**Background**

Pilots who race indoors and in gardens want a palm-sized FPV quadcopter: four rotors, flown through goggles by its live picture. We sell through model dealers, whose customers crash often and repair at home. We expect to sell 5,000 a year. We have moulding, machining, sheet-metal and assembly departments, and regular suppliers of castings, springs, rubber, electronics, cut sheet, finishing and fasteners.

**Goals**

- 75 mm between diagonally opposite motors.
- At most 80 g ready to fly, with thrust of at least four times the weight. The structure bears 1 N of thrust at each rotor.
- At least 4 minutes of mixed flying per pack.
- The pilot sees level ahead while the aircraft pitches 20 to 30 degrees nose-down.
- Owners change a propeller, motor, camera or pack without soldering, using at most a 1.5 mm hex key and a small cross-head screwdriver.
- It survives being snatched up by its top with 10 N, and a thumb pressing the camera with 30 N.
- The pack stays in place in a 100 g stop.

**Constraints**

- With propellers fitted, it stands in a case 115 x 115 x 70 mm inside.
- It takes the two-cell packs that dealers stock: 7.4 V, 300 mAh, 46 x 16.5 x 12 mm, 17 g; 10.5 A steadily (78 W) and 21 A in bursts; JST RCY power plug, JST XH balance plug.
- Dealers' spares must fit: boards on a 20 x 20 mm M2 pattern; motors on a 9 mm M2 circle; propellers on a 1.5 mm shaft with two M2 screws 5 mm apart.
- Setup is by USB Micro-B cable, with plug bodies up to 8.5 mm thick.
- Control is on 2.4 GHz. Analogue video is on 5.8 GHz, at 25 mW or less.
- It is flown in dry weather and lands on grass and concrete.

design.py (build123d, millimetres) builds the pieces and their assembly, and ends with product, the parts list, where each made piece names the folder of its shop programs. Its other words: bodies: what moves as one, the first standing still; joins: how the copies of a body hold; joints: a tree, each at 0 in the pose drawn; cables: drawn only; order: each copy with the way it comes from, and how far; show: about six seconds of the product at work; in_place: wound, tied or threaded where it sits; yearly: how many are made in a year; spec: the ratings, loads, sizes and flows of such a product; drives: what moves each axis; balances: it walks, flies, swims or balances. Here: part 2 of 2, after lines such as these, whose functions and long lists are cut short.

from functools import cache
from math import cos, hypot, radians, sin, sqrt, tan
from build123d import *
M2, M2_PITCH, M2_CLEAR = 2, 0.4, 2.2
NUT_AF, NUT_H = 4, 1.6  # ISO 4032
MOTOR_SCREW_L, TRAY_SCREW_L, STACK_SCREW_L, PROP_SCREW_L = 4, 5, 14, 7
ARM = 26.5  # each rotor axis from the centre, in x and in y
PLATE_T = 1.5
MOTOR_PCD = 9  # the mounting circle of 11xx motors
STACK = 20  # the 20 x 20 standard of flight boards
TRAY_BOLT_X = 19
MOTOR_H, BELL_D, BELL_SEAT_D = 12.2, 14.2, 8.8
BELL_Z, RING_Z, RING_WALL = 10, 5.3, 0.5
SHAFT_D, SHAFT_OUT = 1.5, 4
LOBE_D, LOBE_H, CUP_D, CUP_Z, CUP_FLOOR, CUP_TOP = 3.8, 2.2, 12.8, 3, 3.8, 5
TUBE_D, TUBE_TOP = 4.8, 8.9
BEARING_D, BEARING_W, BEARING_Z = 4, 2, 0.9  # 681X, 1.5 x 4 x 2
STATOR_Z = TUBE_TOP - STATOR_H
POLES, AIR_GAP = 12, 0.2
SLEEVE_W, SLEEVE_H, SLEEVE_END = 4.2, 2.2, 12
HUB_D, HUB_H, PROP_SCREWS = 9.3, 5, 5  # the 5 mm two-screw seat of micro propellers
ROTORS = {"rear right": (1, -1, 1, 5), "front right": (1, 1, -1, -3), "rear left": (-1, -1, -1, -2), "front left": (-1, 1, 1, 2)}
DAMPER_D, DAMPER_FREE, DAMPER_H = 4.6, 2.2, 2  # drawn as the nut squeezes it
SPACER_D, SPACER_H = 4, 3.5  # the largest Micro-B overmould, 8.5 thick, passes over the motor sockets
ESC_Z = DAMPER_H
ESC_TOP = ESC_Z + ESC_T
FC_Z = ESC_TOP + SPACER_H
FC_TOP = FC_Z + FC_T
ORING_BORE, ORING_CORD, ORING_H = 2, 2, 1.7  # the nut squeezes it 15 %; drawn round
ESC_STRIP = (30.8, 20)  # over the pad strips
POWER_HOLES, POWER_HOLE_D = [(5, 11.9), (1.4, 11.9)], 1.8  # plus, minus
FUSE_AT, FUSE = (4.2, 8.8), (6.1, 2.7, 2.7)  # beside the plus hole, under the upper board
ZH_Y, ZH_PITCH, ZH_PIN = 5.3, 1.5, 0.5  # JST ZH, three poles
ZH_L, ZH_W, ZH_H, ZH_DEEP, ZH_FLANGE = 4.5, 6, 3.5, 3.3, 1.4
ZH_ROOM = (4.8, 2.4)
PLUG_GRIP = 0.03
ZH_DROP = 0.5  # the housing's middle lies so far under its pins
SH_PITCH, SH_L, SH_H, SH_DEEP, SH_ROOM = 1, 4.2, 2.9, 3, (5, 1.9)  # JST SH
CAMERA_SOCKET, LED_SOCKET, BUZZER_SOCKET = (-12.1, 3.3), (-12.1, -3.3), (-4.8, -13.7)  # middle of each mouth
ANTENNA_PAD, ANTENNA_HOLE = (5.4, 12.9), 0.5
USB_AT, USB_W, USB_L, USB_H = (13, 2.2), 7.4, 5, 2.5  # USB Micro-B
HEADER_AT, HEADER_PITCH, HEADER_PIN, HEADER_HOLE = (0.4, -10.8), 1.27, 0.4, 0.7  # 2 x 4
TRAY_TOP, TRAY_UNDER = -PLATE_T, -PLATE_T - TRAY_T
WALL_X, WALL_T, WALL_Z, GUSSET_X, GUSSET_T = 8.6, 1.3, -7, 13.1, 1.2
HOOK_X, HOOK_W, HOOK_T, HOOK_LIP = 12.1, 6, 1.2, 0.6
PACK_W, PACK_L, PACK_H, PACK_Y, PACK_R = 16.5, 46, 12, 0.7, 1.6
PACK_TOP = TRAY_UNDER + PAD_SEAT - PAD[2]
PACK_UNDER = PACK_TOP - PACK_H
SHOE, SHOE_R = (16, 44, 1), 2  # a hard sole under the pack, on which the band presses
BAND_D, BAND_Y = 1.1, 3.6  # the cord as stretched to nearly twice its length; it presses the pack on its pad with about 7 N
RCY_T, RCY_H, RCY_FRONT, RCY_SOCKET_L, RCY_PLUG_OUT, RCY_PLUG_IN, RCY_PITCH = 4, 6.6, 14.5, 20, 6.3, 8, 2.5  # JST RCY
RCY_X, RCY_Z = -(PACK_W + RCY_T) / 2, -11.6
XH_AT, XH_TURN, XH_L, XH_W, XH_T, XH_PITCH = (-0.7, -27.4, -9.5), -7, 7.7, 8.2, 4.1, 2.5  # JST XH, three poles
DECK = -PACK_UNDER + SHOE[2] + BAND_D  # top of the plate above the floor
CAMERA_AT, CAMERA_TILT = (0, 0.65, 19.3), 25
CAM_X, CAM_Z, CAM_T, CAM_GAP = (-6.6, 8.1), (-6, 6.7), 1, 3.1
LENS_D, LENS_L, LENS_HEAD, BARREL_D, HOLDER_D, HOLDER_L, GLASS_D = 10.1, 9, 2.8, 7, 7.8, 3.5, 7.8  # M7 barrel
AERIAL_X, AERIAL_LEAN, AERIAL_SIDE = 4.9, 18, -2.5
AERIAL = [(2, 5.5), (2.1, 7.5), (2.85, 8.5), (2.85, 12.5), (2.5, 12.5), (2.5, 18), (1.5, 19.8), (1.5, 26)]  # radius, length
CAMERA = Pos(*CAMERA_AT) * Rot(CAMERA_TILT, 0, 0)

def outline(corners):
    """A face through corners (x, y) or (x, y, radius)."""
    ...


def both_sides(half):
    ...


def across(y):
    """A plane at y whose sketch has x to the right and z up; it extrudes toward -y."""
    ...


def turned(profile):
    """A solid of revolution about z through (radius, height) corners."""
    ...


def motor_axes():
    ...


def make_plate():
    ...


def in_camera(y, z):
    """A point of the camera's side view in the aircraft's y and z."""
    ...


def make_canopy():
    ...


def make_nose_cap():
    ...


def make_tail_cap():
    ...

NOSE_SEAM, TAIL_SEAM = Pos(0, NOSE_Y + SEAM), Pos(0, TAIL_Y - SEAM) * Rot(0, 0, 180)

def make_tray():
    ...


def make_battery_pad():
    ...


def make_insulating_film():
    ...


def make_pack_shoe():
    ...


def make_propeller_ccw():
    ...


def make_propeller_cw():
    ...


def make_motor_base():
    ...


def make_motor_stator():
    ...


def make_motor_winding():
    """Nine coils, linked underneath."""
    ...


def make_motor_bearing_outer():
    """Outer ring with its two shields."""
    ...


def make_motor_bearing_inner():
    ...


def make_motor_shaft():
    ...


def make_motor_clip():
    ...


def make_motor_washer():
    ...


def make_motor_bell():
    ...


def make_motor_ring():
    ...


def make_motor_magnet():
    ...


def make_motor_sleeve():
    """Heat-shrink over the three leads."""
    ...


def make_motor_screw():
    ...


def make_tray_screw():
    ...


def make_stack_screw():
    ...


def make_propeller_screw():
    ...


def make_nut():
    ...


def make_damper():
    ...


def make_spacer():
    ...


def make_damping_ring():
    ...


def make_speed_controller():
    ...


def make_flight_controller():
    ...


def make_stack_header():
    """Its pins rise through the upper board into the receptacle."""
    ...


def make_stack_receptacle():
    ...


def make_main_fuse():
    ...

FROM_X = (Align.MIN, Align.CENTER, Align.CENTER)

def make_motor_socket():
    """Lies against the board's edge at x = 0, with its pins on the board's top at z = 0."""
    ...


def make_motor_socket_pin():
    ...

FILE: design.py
def make_motor_plug():
    middle = ZH_PIN / 2 - ZH_DROP
    with BuildPart() as plug:
        with Locations((ZH_L - ZH_DEEP, 0, middle)):
            Box(ZH_DEEP, ZH_ROOM[0] + PLUG_GRIP, ZH_ROOM[1] + PLUG_GRIP, align=FROM_X)
        with Locations((2.6, 0, middle - 0.2)):
            Box(ZH_L - 2.6, ZH_W - 0.2, 0.8, align=FROM_X)  # keys
        with Locations((ZH_L, 0, middle)):
            Box(ZH_FLANGE, ZH_W, ZH_H - 0.6, align=FROM_X)
        with Locations((0, 0, ZH_PIN / 2)), GridLocations(0, ZH_PITCH, 1, 3):
            Box(4, ZH_PIN, ZH_PIN, align=FROM_X, mode=Mode.SUBTRACT)
    return plug.part


def sh_socket(poles):
    """Its mouth lies at x = 0 and faces -x."""
    spare = (4 - poles) * SH_PITCH
    with BuildPart() as socket:
        with Locations((0, 0, SH_H / 2)):
            Box(SH_L, SH_ROOM[0] + 1 - spare, SH_H, align=FROM_X)
            Box(SH_DEEP, SH_ROOM[0] - spare, SH_ROOM[1], align=FROM_X, mode=Mode.SUBTRACT)
        with Locations((SH_L, 0, 0.15)), GridLocations(0, SH_PITCH, 1, poles):
            Box(0.7, 0.25, 0.3, align=FROM_X)
    return socket.part


def make_accessory_socket():
    return sh_socket(4)


def make_buzzer_socket():
    return sh_socket(2)


def make_camera_plug():
    with BuildPart() as plug:
        with Locations((0, 0, SH_H / 2)):
            Box(SH_DEEP, SH_ROOM[0] + PLUG_GRIP, SH_ROOM[1] + PLUG_GRIP, align=FROM_X)
            with Locations((-1.7, 0)):
                Box(1.7, SH_ROOM[0], SH_H - 0.3, align=FROM_X)
    return plug.part


def make_usb_socket():
    """Its mouth lies at x = 0 and faces +x."""
    with BuildPart() as usb:
        shell = lambda wall: outline(both_sides([(USB_W / 2 - 1 - wall / 2, wall), (USB_W / 2 - wall, 1.1), (USB_W / 2 - wall, USB_H - wall, 0.4)]))
        extrude(Plane.YZ * shell(0), amount=-USB_L)
        extrude(Plane.YZ * shell(0.25), amount=1.2 - USB_L, mode=Mode.SUBTRACT)
        with Locations((0.5 - USB_L, 0, 1.6)):
            Box(3.5, 5, 0.6, align=FROM_X)
    return usb.part


# ================================================================ Camera with transmitter (bought)

def along_lens(profile):
    with BuildPart() as part:
        revolve(outline(profile), Axis.Y)
    return part.part


def make_camera_lens():
    """Holder, threaded barrel and hood."""
    neck, hood, barrel = LENS_L - LENS_HEAD, LENS_D / 2, BARREL_D / 2
    thread = [p for k in range(4) for p in ((barrel, HOLDER_L + 0.45 + 0.5 * k), (barrel - 0.15, HOLDER_L + 0.6 + 0.5 * k), (barrel, HOLDER_L + 0.75 + 0.5 * k))]
    with BuildPart() as lens:
        add(along_lens([(0, 0), (HOLDER_D / 2, 0), (HOLDER_D / 2, HOLDER_L), (barrel, HOLDER_L), *thread, (barrel, neck), (hood - 0.2, neck), (hood, neck + 0.2), (hood, LENS_L - 0.2),
                        (hood - 0.2, LENS_L), (GLASS_D / 2 + 0.2, LENS_L), (GLASS_D / 2, LENS_L - 0.3), (GLASS_D / 2, LENS_L - 1), (2.6, LENS_L - 1), (2.2, LENS_L - 1.5), (1.3, LENS_L - 1.5), (1, LENS_L - 2), (0, LENS_L - 2)]))
        with BuildSketch(across(1.7)):
            RectangleRounded(8, 8, 0.6)
        extrude(amount=1.7)
    return lens.part


def make_camera_glass():
    r, back = GLASS_D / 2, LENS_L - 1
    with BuildPart() as glass:
        with BuildSketch():
            with BuildLine():
                Polyline((0, LENS_L + 0.2), (0, back), (r, back), (r, back + 0.5))
                TangentArc((0, LENS_L + 0.2), (r, back + 0.5), tangent=(1, 0))
            make_face()
        revolve(axis=Axis.Y)
    return glass.part


def camera_board(front, chips):
    """chips: x, z, width, height and thickness of each; a negative thickness lies on the back."""
    with BuildPart() as board:
        with BuildSketch(across(front)), Locations((sum(CAM_X) / 2, sum(CAM_Z) / 2)):
            RectangleRounded(CAM_X[1] - CAM_X[0], CAM_Z[1] - CAM_Z[0], 0.3)
        extrude(amount=CAM_T)
        for x, z, width, height, thick in chips:
            with Locations((x, front + thick / 2 - CAM_T * (thick < 0), z)):
                Box(width, abs(thick), height)
    return board.part


def make_camera_board():
    return camera_board(0, [(6.2, 4.9, 2.9, 1.6, 1), (6.2, 1.6, 2.9, 1.6, 1), (6.3, -2, 2.4, 2.4, 0.9), (-0.5, 5.3, 1.8, 0.9, 0.8), (-5.7, 4.4, 0.9, 1.6, 0.6), (-4.7, 6, 1, 0.5, 0.5),
                            (-3, 6, 1, 0.5, 0.5), (1.7, 5.9, 1, 0.5, 0.5), (3.2, 5.4, 1, 0.5, 0.5), (-5.4, 1, 1, 2, 0.7), (1.5, 0, 5, 5, -0.9)])


def make_transmitter_board():
    return camera_board(-CAM_T - CAM_GAP, [(0.9, 3.2, 3, 3, 0.8), (4.9, 4.2, 1.6, 2.5, 0.7), (2.7, 5.6, 1, 1.2, 0.6), (-1.4, 6, 1, 0.5, 0.5), (0.3, 5.7, 1, 0.5, 0.5), (1.5, 3, 5, 5, -0.9)])


def make_camera_pin():
    """Links the two boards."""
    with BuildPart() as pin:
        with BuildSketch(across(-CAM_T)):
            Circle(0.4)
        extrude(amount=CAM_GAP)
    return pin.part


def make_camera_switch():
    """A side-push switch on the back of a board, at its top edge."""
    with BuildPart() as switch:
        Box(4.6, 1.8, 2.2, align=(Align.CENTER, Align.MAX, Align.MAX))
        chamfer(switch.edges().filter_by(Axis.Z).group_by(Axis.Y)[0], 0.3)
    return switch.part


def make_camera_button():
    with BuildPart() as button:
        with BuildSketch(), Locations((0, -1)):
            RectangleRounded(2.1, 1.2, 0.3)
        extrude(amount=0.6)
    return button.part


def make_video_antenna():
    """A sleeved dipole that stands on the top edge of the transmitter."""
    lean = Plane.XY.rotated((AERIAL_LEAN, 0, 0)).rotated((0, AERIAL_SIDE, 0))
    (neck, start), (tip, end) = AERIAL[0], AERIAL[-1]
    with BuildPart() as antenna:
        for plane, width, thick in ((Plane.XY, 6.6, 2.4), (lean.offset(2.6), 6.8, 2.9), (lean.offset(4), 5.2, 3.4), (lean.offset(start), 2 * neck + 0.02, 2 * neck)):
            with BuildSketch(plane):
                RectangleRounded(width, thick, thick / 2 - 0.05)
        loft(ruled=True)
        add(lean.location * turned([(0, start - 0.5), (neck - 0.3, start - 0.5), (neck + 0.05, start), *AERIAL[1:], (tip - 0.45, end), (tip - 0.45, end - 2.5), (0, end - 2.5)]))
    return antenna.part


# ================================================================ Battery, plugs and band (bought)

def make_battery():
    """Two pouch cells, one on the other, in shrink wrap."""
    with BuildPart() as pack:
        with BuildSketch(across(PACK_L / 2)):
            RectangleRounded(PACK_W, PACK_H, PACK_R)
        extrude(amount=PACK_L)
        fillet(pack.faces().filter_by(Axis.Y).edges(), 0.8)
        for end in (1, -1):  # the wrap's open ends
            with BuildSketch(across(end * PACK_L / 2)):
                RectangleRounded(PACK_W - 4, PACK_H - 4, 1.5)
            extrude(amount=0.25, both=True, mode=Mode.SUBTRACT)
    return pack.part


def make_power_socket():
    """On the speed controller's lead; its mouth lies at y = 0 and faces -y."""
    with BuildPart() as socket:
        Box(RCY_T, RCY_SOCKET_L, RCY_H, align=(Align.CENTER, Align.MIN, Align.CENTER))
        chamfer(socket.edges().filter_by(Axis.Y), 0.4)
        Box(RCY_T - 1.2, RCY_PLUG_IN, RCY_H - 1.2, align=(Align.CENTER, Align.MIN, Align.CENTER), mode=Mode.SUBTRACT)
    return socket.part


def make_power_plug():
    with BuildPart() as plug:
        Box(RCY_T - 0.7, RCY_PLUG_OUT, RCY_H - 0.7, align=(Align.CENTER, Align.MAX, Align.CENTER))
        chamfer(plug.edges().filter_by(Axis.Y), 0.3)
        Box(RCY_T - 1.2 + PLUG_GRIP, RCY_PLUG_IN, RCY_H - 1.2 + PLUG_GRIP, align=(Align.CENTER, Align.MIN, Align.CENTER))
    return plug.part


def make_balance_plug():
    """Its wires enter at x = 0."""
    to_x = (Align.MAX, Align.CENTER, Align.CENTER)
    with BuildPart() as plug:
        Box(XH_L, XH_W, XH_T, align=to_x)
        Box(1, XH_W + 1.6, XH_T + 0.6, align=to_x)
        with Locations((1.8 - XH_L, 0, -XH_T / 2)), GridLocations(0, XH_PITCH, 1, 3):
            Box(2.4, 1.1, 1.4, mode=Mode.SUBTRACT)
    return plug.part


def make_band():
    """One loop: over the right hook, twice across the pack's shoe and the power socket, over the left hook."""
    r = BAND_D / 2
    hook_x, hook_z = WALL_X + WALL_T + r, WALL_Z + HOOK_T + r
    under, plug_x = PACK_UNDER - SHOE[2] - r, RCY_X - RCY_T / 2 - r
    way = [(hook_x, 0, hook_z), (hook_x, BAND_Y, hook_z), (hook_x, BAND_Y, WALL_Z - 0.5), (PACK_W / 2 + r, BAND_Y, under), (-PACK_W / 2, BAND_Y, under), (plug_x, BAND_Y, RCY_Z - RCY_H / 2 - r),
           (plug_x, BAND_Y, RCY_Z + RCY_H / 2 + 0.2), (-hook_x, BAND_Y, hook_z), (-hook_x, 0, hook_z)]
    with BuildPart() as band:
        with BuildLine():
            FilletPolyline(*way, radius=0.7)
        with BuildSketch(Plane(way[0], z_dir=(0, 1, 0))):
            Circle(r)
        sweep()
        mirror(about=Plane.XZ)
    return band.part


# ================================================================ Places

UP = Pos(0, 0, DECK)
FLIP = Rot(180, 0, 0)
MOTORS = [UP * Pos(side * ARM, end * ARM) * Rot(0, 0, 0 if end > 0 else 180) for side, end, _, _ in ROTORS.values()]
BELLS = [UP * Pos(side * ARM, end * ARM) * Rot(0, 0, rest) for side, end, _, rest in ROTORS.values()]
HANDS = [sense for _, _, sense, _ in ROTORS.values()]
BEARINGS = [Pos(0, 0, BEARING_Z), Pos(0, 0, TUBE_TOP - BEARING_W)]
POSTS = [UP * Pos(side * STACK / 2, end * STACK / 2) for side, end, _, _ in ROTORS.values()]
BOLTS = [UP * Pos(side * TRAY_BOLT_X, 0) for side in (1, -1)]
SOCKETS = [UP * Pos(side * ESC_STRIP[0] / 2, end * ZH_Y, ESC_TOP) * Rot(0, 0, 0 if side > 0 else 180) for side, end, _, _ in ROTORS.values()]
ON_FC = UP * Pos(0, 0, FC_TOP)
LENS = UP * CAMERA
SWITCHES = [LENS * Pos(CAM_X[0] + 2.6, y, CAM_Z[1] - 0.2) for y in (-CAM_T, -2 * CAM_T - CAM_GAP)]
POWER = UP * Pos(RCY_X, RCY_FRONT - RCY_SOCKET_L, RCY_Z)
BALANCE = UP * Pos(*XH_AT) * Rot(0, 0, XH_TURN)
SCREW_OFFSET = MOTOR_PCD / 2 * cos(radians(45))

if __name__ == "__main__":
    base, stator, winding, sleeve = make_motor_base(), make_motor_stator(), make_motor_winding(), make_motor_sleeve()
    outer, inner, shaft, clip, washer = make_motor_bearing_outer(), make_motor_bearing_inner(), make_motor_shaft(), make_motor_clip(), make_motor_washer()
    bell, flux_ring, magnet = make_motor_bell(), make_motor_ring(), make_motor_magnet()
    ccw, cw, prop_screw, motor_screw = make_propeller_ccw(), make_propeller_cw(), make_propeller_screw(), make_motor_screw()
    stack_screw, tray_screw, nut, damper, spacer, oring = make_stack_screw(), make_tray_screw(), make_nut(), make_damper(), make_spacer(), make_damping_ring()
    socket, socket_pin, plug, accessory = make_motor_socket(), make_motor_socket_pin(), make_motor_plug(), make_accessory_socket()
    camera_pin, switch, button = make_camera_pin(), make_camera_switch(), make_camera_button()
    assembly = Compound(children=[
        UP * make_plate(),  # Main plate-1
        UP * make_tray(),  # Tray-1
        UP * make_canopy(),  # Canopy-1
        UP * NOSE_SEAM * make_nose_cap(),  # Nose cap-1
        UP * TAIL_SEAM * make_tail_cap(),  # Tail cap-1
        *[at * Rot(0, 0, 30) * tray_screw for at in BOLTS],  # Tray screw
        *[at * Pos(0, 0, TRAY_UNDER - NUT_H) * nut for at in BOLTS],  # Tray nut
        *[at * base for at in MOTORS],  # Motor base
        *[at * stator for at in MOTORS],  # Motor stator
        *[at * winding for at in MOTORS],  # Motor winding
        *[at * sleeve for at in MOTORS],  # Motor sleeve
        *[at * seat * outer for at in MOTORS for seat in BEARINGS],  # Motor bearing outer ring
        *[at * seat * inner for at in BELLS for seat in BEARINGS],  # Motor bearing inner ring
        *[at * shaft for at in BELLS],  # Motor shaft
        *[at * washer for at in BELLS],  # Motor washer
        *[at * clip for at in BELLS],  # Motor clip
        *[at * bell for at in BELLS],  # Motor bell
        *[at * flux_ring for at in BELLS],  # Motor ring
        *[at * Rot(0, 0, k * 360 / POLES) * magnet for at in BELLS for k in range(POLES)],  # Motor magnet
        *[UP * Pos(x + k * SCREW_OFFSET * x / ARM, y + k * SCREW_OFFSET * y / ARM, -PLATE_T) * FLIP * motor_screw for x, y in motor_axes() for k in (1, -1)],  # Motor screw
        *[at * Pos(0, 0, MOTOR_H) * ccw for at, hand in zip(BELLS, HANDS) if hand > 0],  # Propeller CCW
        *[at * Pos(0, 0, MOTOR_H) * cw for at, hand in zip(BELLS, HANDS) if hand < 0],  # Propeller CW
        *[at * Pos(k * PROP_SCREWS / 2, 0, MOTOR_H + HUB_H) * prop_screw for at in BELLS for k in (1, -1)],  # Propeller screw
        *[at * Pos(0, 0, -PLATE_T) * FLIP * stack_screw for at in POSTS],  # Stack screw
        UP * make_insulating_film(),  # Insulating film-1
        *[at * damper for at in POSTS],  # Lower damper
        UP * Pos(0, 0, ESC_Z) * make_speed_controller(),  # Speed controller-1
        *[at * socket for at in SOCKETS],  # Motor socket
        *[at * Pos(0, k * ZH_PITCH) * socket_pin for at in SOCKETS for k in (-1, 0, 1)],  # Motor socket pin
        *[at * plug for at in SOCKETS],  # Motor plug
        UP * Pos(*HEADER_AT, ESC_TOP) * make_stack_header(),  # Stack header-1
        UP * Pos(*FUSE_AT, ESC_TOP) * make_main_fuse(),  # Main fuse-1
        *[at * Pos(0, 0, ESC_TOP) * spacer for at in POSTS],  # Board spacer
        UP * Pos(0, 0, FC_Z) * make_flight_controller(),  # Flight controller-1
        ON_FC * Pos(*HEADER_AT) * make_stack_receptacle(),  # Stack receptacle-1
        *[ON_FC * Pos(*at) * accessory for at in (CAMERA_SOCKET, LED_SOCKET)],  # Accessory socket
        ON_FC * Pos(*BUZZER_SOCKET) * Rot(0, 0, 90) * make_buzzer_socket(),  # Buzzer socket-1
        ON_FC * Pos(*USB_AT) * make_usb_socket(),  # USB socket-1
        ON_FC * Pos(*CAMERA_SOCKET) * make_camera_plug(),  # Camera plug-1
        *[at * Pos(0, 0, FC_TOP + ORING_H / 2) * oring for at in POSTS],  # Damping ring
        *[at * Pos(0, 0, FC_TOP + ORING_H) * Rot(0, 0, 10) * nut for at in POSTS],  # Stack nut
        LENS * make_camera_lens(),  # Camera lens-1
        LENS * make_camera_glass(),  # Camera glass-1
        LENS * make_camera_board(),  # Camera board-1
        LENS * make_transmitter_board(),  # Transmitter board-1
        *[LENS * Pos(x, 0, z) * camera_pin for x in (CAM_X[0] + 0.9, CAM_X[1] - 0.9) for z in (CAM_Z[0] + 1, CAM_Z[1] - 4)],  # Camera pin
        *[at * switch for at in SWITCHES],  # Camera switch
        *[at * button for at in SWITCHES],  # Camera button
        LENS * Pos(AERIAL_X, -1.5 * CAM_T - CAM_GAP, CAM_Z[1]) * make_video_antenna(),  # Video antenna-1
        UP * Pos(0, 0, PACK_TOP) * make_battery_pad(),  # Battery pad-1
        UP * Pos(0, PACK_Y, PACK_TOP - PACK_H / 2) * make_battery(),  # Battery-1
        UP * Pos(0, PACK_Y, PACK_UNDER - SHOE[2]) * make_pack_shoe(),  # Pack shoe-1
        POWER * make_power_socket(),  # Power socket-1
        POWER * make_power_plug(),  # Power plug-1
        BALANCE * make_balance_plug(),  # Balance plug-1
        UP * make_band(),  # Battery band-1
    ])

# ================================================================ Product

MOTOR = "brushless outrunner motor 1103, 7500 KV, shaft 1.5, 2S, 5 A"
CAMERA_UNIT = "FPV camera 600 TVL with 25 mW 5.8 GHz transmitter, 2.9 to 5.5 V"
ZH_SOCKET = "JST ZH header B3B-ZR, 3 poles"
RED, BLACK, WHITE, FROSTED = "#dc2a2e plastic", "black plastic", "white plastic", "#dcd8e2 frosted clear plastic"
KV, VOLTS, STEADY_AMPS, BURST_AMPS = 7500, 7.4, 10.5, 21
TORQUE_PER_AMP = 9.55 / KV  # N m
FULL_THRUST = 1  # N a rotor that the frame is sized for, six times what hovering takes


def copies(name, count, start=1):
    return [f"{name}-{k}" for k in range(start, start + count)]


def of_rotor(k, **counts):
    """The copies of these pieces that belong to rotor k."""
    return [copy for name, count in counts.items() for copy in copies("Motor " + name.replace("_", " "), count, k * count + 1)]


def fixed_parts(k):
    return of_rotor(k, base=1, stator=1, winding=1, sleeve=1, bearing_outer_ring=2)


def turning_parts(k):
    return of_rotor(k, bell=1, ring=1, magnet=POLES, shaft=1, washer=1, clip=1, bearing_inner_ring=2)


def propeller_of(k):
    return f"Propeller {'CCW' if HANDS[k] > 0 else 'CW'}-{HANDS[:k + 1].count(HANDS[k])}"


def tapped(places, top, bottom):
    return [{"male": False, "d": M2, "pitch": M2_PITCH, "from": [x, y, top], "to": [x, y, bottom]} for x, y in places]


def bought(name, material, finish, grams, **more):
    return {"bought": name, "material": material, "finish": finish, "grams": grams, **more}


def screw(kind, length, finish):
    """A nylon patch on the thread locks it: liquid threadlocker would craze the polycarbonate."""
    return {"bought": f"{kind} M2x{length}, with nylon locking patch", "material": "steel", "finish": finish,
            "threads": [{"male": True, "d": M2, "pitch": M2_PITCH, "from": [0, 0, 0], "to": [0, 0, -length]}]}


def wire(d, finish, leaves, points, arrives):
    """A wire on the airframe through points, with its headings at both ends."""
    p = [Vector(x, y, z + DECK) for x, y, z in points]
    ways = [Vector(leaves), *[(b - a).normalized() + (c - b).normalized() for a, b, c in zip(p, p[1:], p[2:])], Vector(arrives)]
    return {"d": d, "finish": finish, "through": [["airframe", [round(v, 2) for v in at], [round(v, 3) for v in way.normalized()]] for at, way in zip(p, ways)]}


def motor_lead(side, end, k):
    way = [(ARM + 1.2 * k, ARM - SLEEVE_END, 1.35), (27.5 + 1.25 * k, 9.8 - 0.2 * k, 2 - 0.4 * k), (25.6 + k, 6.3 - 1.4 * k, 3.3 - 0.4 * k),
           (ESC_STRIP[0] / 2 + ZH_L + ZH_FLANGE, ZH_Y - k * ZH_PITCH, ESC_TOP + ZH_PIN / 2)]
    return wire(0.9, "black rubber", (0, -end, 0), [(side * x, end * y, z) for x, y, z in way], (-side, 0, 0))


def balance_lead(k, finish):
    x, y, z = (Pos(*XH_AT) * Rot(0, 0, XH_TURN) * Pos(0, -k * XH_PITCH)).position
    way = [(7.2, PACK_Y - PACK_L / 2, z + 1.3 * k + 0.8), (7.1 + 1.5 * k, -25.4 - 0.9 * k, z + 1.3 * k + 0.8), (4.8 + 1.5 * k, -27.6 - 2.1 * k, z + 0.7 * k + 0.3), (x, y, z)]
    return wire(1, finish, (0.35 + 0.65 * k, -1, 0), way, (-1, -tan(radians(XH_TURN)), 0))


def camera_lead(k, finish):
    x, y, z = CAMERA_SOCKET[0] - 1.7, CAMERA_SOCKET[1] + 1.5 * k * SH_PITCH, FC_TOP + SH_H / 2
    way = [(x, y, z), (x - 1.5, y - 0.9, z + 0.7), (x - 0.6, y - 2.8, z + 2), (-8.5, -1 + 0.7 * k, z + 2), (-4.5 + k, *in_camera(-1.5 * CAM_T - CAM_GAP + 0.3 * k, CAM_Z[0] - 0.2))]
    return wire(0.4, finish, (-1, 0, 0), way, (1, 0, 0.1))


PLUS_Z, MINUS_Z, PACK_BACK = RCY_Z - RCY_PITCH / 2, RCY_Z + RCY_PITCH / 2, PACK_Y - PACK_L / 2
PLUG_BACK = RCY_FRONT - RCY_SOCKET_L - RCY_PLUG_OUT
CAMERA_PARTS = ["Camera lens-1", "Camera glass-1", "Camera board-1", "Transmitter board-1", "Video antenna-1", *copies("Camera pin", 4), *copies("Camera switch", 2), *copies("Camera button", 2)]
ABOVE, BELOW = {"from": [0, 0, 1], "travel": 35}, {"from": [0, 0, -1], "travel": 35}


def spin(*turns):
    return {name: sense * 360 * n for (name, (_, _, sense, _)), n in zip(ROTORS.items(), turns)}


product = {
    "name": "FPV micro racing quadcopter, 75 mm",
    "yearly": 5000,
    "pieces": {
        "Main plate": {"folder": "main_plate", "material": "phenolic laminate", "finish": "#1d1d20 plastic"},
        "Canopy": {"folder": "canopy", "material": "PC", "finish": RED},
        "Tray": {"folder": "tray", "material": "PC", "finish": RED},
        "Nose cap": {"folder": "nose_cap", "material": "PC", "finish": RED},
        "Tail cap": {"folder": "tail_cap", "material": "PC", "finish": RED},
        "Propeller CCW": {"folder": "propeller_ccw", "material": "PC", "finish": FROSTED},
        "Propeller CW": {"folder": "propeller_cw", "material": "PC", "finish": FROSTED},
        "Battery pad": {"folder": "battery_pad", "material": "silicone", "finish": "dark grey rubber"},
        "Insulating film": {"folder": "insulating_film", "material": "PET", "finish": BLACK},
        "Pack shoe": {"folder": "pack_shoe", "material": "PC", "finish": BLACK},
        "Speed controller": {"folder": "speed_controller", "material": "FR4", "finish": BLACK},
        "Flight controller": {"folder": "flight_controller", "material": "FR4", "finish": BLACK},
        "Motor base": bought(MOTOR, "aluminium 6061-T6", "black anodised", 0.8, threads=tapped([(a * SCREW_OFFSET, b * SCREW_OFFSET) for a in (1, -1) for b in (1, -1)], 0, CUP_FLOOR)),
        "Motor stator": bought(MOTOR, "electrical steel", "dark green paint", 0.93),
        "Motor winding": bought(MOTOR, "copper", "copper", 0.7),
        "Motor sleeve": bought(MOTOR, "polyolefin", "#38363a rubber", 0.15),
        "Motor bearing outer ring": bought(MOTOR, "bearing steel 100Cr6", "steel", 0.08),
        "Motor bearing inner ring": bought(MOTOR, "bearing steel 100Cr6", "steel", 0.03),
        "Motor shaft": bought(MOTOR, "stainless steel 420", "steel", 0.22),
        "Motor washer": bought(MOTOR, "brass", "brass", 0.005),
        "Motor clip": bought(MOTOR, "spring steel", "blackened steel", 0.01),
        "Motor bell": bought(MOTOR, "aluminium 6061-T6", "black anodised", 0.4, threads=tapped([(k * PROP_SCREWS / 2, 0) for k in (1, -1)], MOTOR_H, BELL_Z + 0.1)),
        "Motor ring": bought(MOTOR, "steel", "black paint", 0.78),
        "Motor magnet": bought(MOTOR, "neodymium", "nickel", 0.06),
        "Motor screw": screw("cross pan head screw", MOTOR_SCREW_L, "nickel"),
        "Tray screw": screw("cross pan head screw", TRAY_SCREW_L, "nickel"),
        "Stack screw": screw("cross pan head screw", STACK_SCREW_L, "blackened steel"),
        "Propeller screw": screw("propeller socket cap screw", PROP_SCREW_L, "blackened steel"),
        "Tray nut": {"bought": "ISO4032 M2"},
        "Stack nut": {"bought": "ISO4032 M2"},
        "Lower damper": bought(f"flight board damper M2 x {DAMPER_FREE}, silicone", "silicone", "#c8281e rubber", 0.03),
        "Board spacer": bought(f"round spacer M2 x {SPACER_H}, bore 2.2, outside 4, nylon", "pa6", "natural white nylon", 0.03),
        "Damping ring": {"bought": f"ORING {ORING_BORE}x{ORING_CORD}", "material": "silicone", "finish": "#f0672a rubber"},
        "Motor socket": bought(ZH_SOCKET, "pa66", WHITE, 0.07),
        "Motor socket pin": bought(ZH_SOCKET, "brass", "tin", 0.01),
        "Motor plug": bought("JST ZH plug ZHR-3, on the motor's lead", "pa66", WHITE, 0.1),
        "Stack header": bought("pin header 2x4, 1.27 mm pitch, surface mount", "lcp", BLACK, 0.1),
        "Main fuse": bought("fuse 15 A, fast, surface mount, 6.1 x 2.7 x 2.7", "ceramic", WHITE, 0.15),
        "Stack receptacle": bought("socket 2x4, 1.27 mm pitch, bottom entry", "lcp", BLACK, 0.1),
        "Accessory socket": bought("JST SH header SM04B-SRSS-TB, 4 poles", "pa9t", "#e6dcc6 plastic", 0.1),
        "Buzzer socket": bought("JST SH header SM02B-SRSS-TB, 2 poles", "pa9t", "#e6dcc6 plastic", 0.07),
        "USB socket": bought("USB Micro-B receptacle, surface mount", "stainless steel", "nickel", 0.25),
        "Camera plug": bought("JST SH plug SHR-04V-S, on the camera's lead", "pbt", WHITE, 0.07),
        "Camera lens": bought(CAMERA_UNIT, "ABS", BLACK, 1.0),
        "Camera glass": bought(CAMERA_UNIT, "glass", "clear", 0.1),
        "Camera board": bought(CAMERA_UNIT, "FR4", "#26221f plastic", 0.8),
        "Transmitter board": bought(CAMERA_UNIT, "FR4", "#26221f plastic", 0.8),
        "Camera pin": bought(CAMERA_UNIT, "brass", "gold", 0.015),
        "Camera switch": bought(CAMERA_UNIT, "steel", "#e6e0d0 plastic", 0.04),
        "Camera button": bought(CAMERA_UNIT, "pa66", "dark grey plastic", 0.005),
        "Video antenna": bought(CAMERA_UNIT, "polyolefin", "#403e44 rubber", 0.8),
        "Battery": bought("lithium polymer pack 2S, 7.4 V, 300 mAh, 35 to 70 C", "pouch cells", "#e03a38 plastic", 17),
        "Power socket": bought("JST RCY receptacle SYR-02T, on the speed controller's lead", "pa66", "#e2321e plastic", 0.5),
        "Power plug": bought("JST RCY plug SYP-02T, on the battery's lead", "pa66", "#e2321e plastic", 0.4),
        "Balance plug": bought("JST XH plug XHP-3, on the battery's balance lead", "pa66", WHITE, 0.3),
        "Battery band": bought("elastic band, endless, 16 inside and 1.6 thick when slack", "rubber", "black rubber", 0.12),
    },
    "bodies": {"airframe": ["Main plate-1"],
               **{f"{name} rotor": [*turning_parts(k), propeller_of(k), *copies("Propeller screw", 2, 2 * k + 1)] for k, name in enumerate(ROTORS)}},
    "joins": [
        ["Nose cap-1", "Tray-1", "snap"], ["Tail cap-1", "Tray-1", "snap"], ["Camera lens-1", "Canopy-1", "snap"],
        *[[propeller_of(k), f"Motor shaft-{k + 1}", "press"] for k in range(4)],
        *[[pin, "Speed controller-1", "solder"] for pin in [*copies("Motor socket pin", 12), "Stack header-1", "Main fuse-1"]],
        *[[part, "Flight controller-1", "solder"] for part in ["Stack receptacle-1", *copies("Accessory socket", 2), "Buzzer socket-1", "USB socket-1"]],
        ["Battery pad-1", "Tray-1", "snap"],
        ["Insulating film-1", "Main plate-1", "glue"],  # by its adhesive back
        ["Pack shoe-1", "Battery-1", "glue"],  # likewise
        # plugs are held by their sprung contacts and come out by hand
        *[[plug, socket, "press"] for plug, socket in zip(copies("Motor plug", 4), copies("Motor socket", 4))],
        ["Camera plug-1", "Accessory socket-1", "press"], ["Power plug-1", "Power socket-1", "press"],
        # the band has no knot: it is stretched from hook to hook
        *[["Battery band-1", held, "tie"] for held in ("Tray-1", "Pack shoe-1", "Power socket-1")],
    ],
    "joints": [{"name": name, "type": "hinge", "on": "airframe", "moves": f"{name} rotor", "at": [side * ARM, end * ARM, DECK + STATOR_Z], "axis": [0, 0, 1]}
               for name, (side, end, _, _) in ROTORS.items()],

    # torque at a quarter of the pack's steady and burst current; speed without load
    "drives": [{"joint": name, "by": [f"Motor stator-{k}", f"Motor ring-{k}"], "rated": round(TORQUE_PER_AMP * STEADY_AMPS / 4, 4), "peak": round(TORQUE_PER_AMP * BURST_AMPS / 4, 4),
                "speed": KV * VOLTS * 6, "brake": False} for k, name in enumerate(ROTORS, 1)],
    "balances": True,
    # Battery rail: 2S pack, 7.4 V; 2 A in hover, 10.5 A steadily and 21 A in bursts; red and black pair through the RCY plug to the speed controller.
    #   As on racers of this size, the pack has no protection board or main fuse; a 15 A fuse on the speed controller, behind the plus lead,
    #   guards the boards. The flight controller eases full throttle back in time, because the RCY (3 A) and ZH (1 A) plugs are within their
    #   steady ratings in hover only; the flight controller watches the voltage, and the charger each cell through the balance plug.
    #   Each motor: its own gate driver and three half bridges, 5 A peak; three wires through a ZH plug. Commutation is sensorless.
    #   Flight controller: two plus and two ground pins of the stack header, whose other four pins carry the throttle signals;
    #   a 2 A fuse, and a diode that keeps USB power from the motors.
    # 5 V rail: converter on the flight controller, 1 A; camera (two wires from the front accessory socket), LED strip (rear socket), buzzer socket.
    #   No socket carries the pack's voltage, so the camera is safe in either.
    # 3.3 V rails: one for processor and gyro, one for the receiver and its wire antenna, one for the speed controller's processors.
    # Stop: the radio's arming switch and the loss of its signal cut all four throttles; the RCY plug isolates the pack.
    "cables": [
        *[motor_lead(side, end, k) for side, end, _, _ in ROTORS.values() for k in (-1, 0, 1)],
        wire(1.7, "#e03a28 rubber", (-0.15, 1, 0), [(*POWER_HOLES[0], ESC_TOP + 0.85), (3.1, 15.5, 4.3), (-1.3, 17.6, 3), (-7.5, 18.1, 2.2), (-11.5, 20, -0.2), (-13, 21.5, -5.2), (-11.8, 19.8, -10.6), (RCY_X, RCY_FRONT, PLUS_Z)], (0, -1, -0.1)),
        wire(1.7, "black rubber", (-0.3, 1, 0), [(*POWER_HOLES[1], ESC_TOP + 0.85), (-0.6, 15.2, 4.7), (-4.2, 17.5, 4.6), (-8.2, 19.9, 2.7), (-10.1, 21.4, -1.6), (-10.2, 19.8, -7.6), (RCY_X, RCY_FRONT, MINUS_Z)], (0, -1, -0.1)),
        wire(1.7, "#e03a28 rubber", (0.2, -1, 0), [(7, PACK_BACK, -14), (7.3, -28.5, -14.6), (4.2, -33.4, -14.9), (-0.8, -35.3, -14.9), (-6.6, -32.4, -14.9), (-10.4, -25, -14.2), (RCY_X, PLUG_BACK, PLUS_Z)], (0, 1, 0)),
        wire(1.7, "black rubber", (0.1, -1, 0), [(5.6, PACK_BACK, -12), (5.3, -27.8, -12.5), (2, -32.2, -13), (-3.5, -33.9, -13), (-10.4, -30.4, -12.6), (-12.8, -22.6, -11), (RCY_X, PLUG_BACK, MINUS_Z)], (0.1, 1, 0)),
        balance_lead(-1, "black rubber"), balance_lead(0, "#4a5fc8 rubber"), balance_lead(1, "#d82840 rubber"),
        camera_lead(1, "black rubber"), camera_lead(-1, "red rubber"),
        wire(0.9, "black rubber", (0, 1, 0), [(*ANTENNA_PAD, FC_TOP + 0.45), (5.8, 17, 8.5), (7, 19.6, 7.9), (9.8, 22.4, 7.5), (12.1, 27.2, 7.6), (13.4, 33.9, 8)], (0.1, 1, 0)),
    ],
    "order": [
        {"put": ["Main plate-1"]},
        *[{"put": [*fixed_parts(k), *turning_parts(k)], **ABOVE} for k in range(4)],
        {"put": copies("Motor screw", 8), **BELOW},
        {"put": ["Tray-1"], **BELOW},
        {"put": copies("Tray screw", 2), **ABOVE},
        {"put": copies("Tray nut", 2), **BELOW},
        {"put": copies("Stack screw", 4), **BELOW},
        {"put": ["Insulating film-1"], **ABOVE},
        {"put": copies("Lower damper", 4), **ABOVE},
        {"group": "lower board", "steps": [
            {"put": ["Speed controller-1"]},
            *[{"put": [f"Motor socket-{k + 1}", *copies("Motor socket pin", 3, 3 * k + 1)], **ABOVE} for k in range(4)],
            {"put": ["Stack header-1", "Main fuse-1"], **ABOVE}]},
        {"put": ["@lower board"], **ABOVE},
        {"put": copies("Board spacer", 4), **ABOVE},
        {"group": "upper board", "steps": [
            {"put": ["Flight controller-1"]},
            {"put": ["Stack receptacle-1", *copies("Accessory socket", 2), "Buzzer socket-1", "USB socket-1"], **ABOVE}]},
        {"put": ["@upper board"], **ABOVE},
        {"put": copies("Damping ring", 4), **ABOVE},
        {"put": copies("Stack nut", 4), **ABOVE},
        *[{"put": [f"Motor plug-{k}"], "from": [side, 0, 0], "travel": 20} for k, (side, *_) in enumerate(ROTORS.values(), 1)],
        {"group": "canopy with camera", "steps": [
            {"put": ["Canopy-1"]},
            {"put": CAMERA_PARTS, "from": [0, -sin(radians(CAMERA_TILT)), cos(radians(CAMERA_TILT))], "travel": 25}]},
        {"put": ["@canopy with camera"], **ABOVE},
        {"put": ["Camera plug-1"], "from": [-1, 0, 0], "travel": 25},
        {"put": ["Nose cap-1"], "from": [0, 1, 0], "travel": 15},
        {"put": ["Tail cap-1"], "from": [0, -1, 0], "travel": 15},
        *[{"put": [propeller_of(k)], "path": [[0, 0, SHAFT_OUT + 1], [30 * side, 30 * end, 0]]} for k, (side, end, _, _) in enumerate(ROTORS.values())],
        {"put": copies("Propeller screw", 8), **ABOVE},
        {"put": ["Battery pad-1"], **BELOW},
        # balance and power plug come on the pack's leads, and the power socket on the lower board's
        {"group": "pack with shoe", "steps": [
            {"put": ["Battery-1"]},
            {"put": ["Pack shoe-1"], **BELOW}]},
        {"put": ["@pack with shoe"], **BELOW},
        {"put": ["Balance plug-1"], **BELOW},
        {"put": ["Power socket-1"], **BELOW},
        {"put": ["Power plug-1"], "from": [0, -1, 0], "travel": 9},
        {"put": ["Battery band-1"], "in_place": "wound"},  # hooked on
    ],
    "show": [{"move": spin(1, 1, 1, 1), "seconds": 1.2}, {"move": spin(4, 4, 4, 4), "seconds": 1.5, "steady": True}, {"move": spin(7, 6, 7, 6), "seconds": 1.1, "steady": True},
             {"move": spin(10, 9, 9, 8), "seconds": 1.1, "steady": True}, {"move": spin(12, 12, 12, 10), "seconds": 1.1, "steady": True}],
    "spec": {"grams": 69, "volts": VOLTS, "watts": round(VOLTS * STEADY_AMPS), "mates": [["Main plate-1", f"holes {STACK}"]],
             "loads": [{"on": propeller_of(k), "newtons": FULL_THRUST, "way": [0, 0, 1]} for k in range(4)]},
}
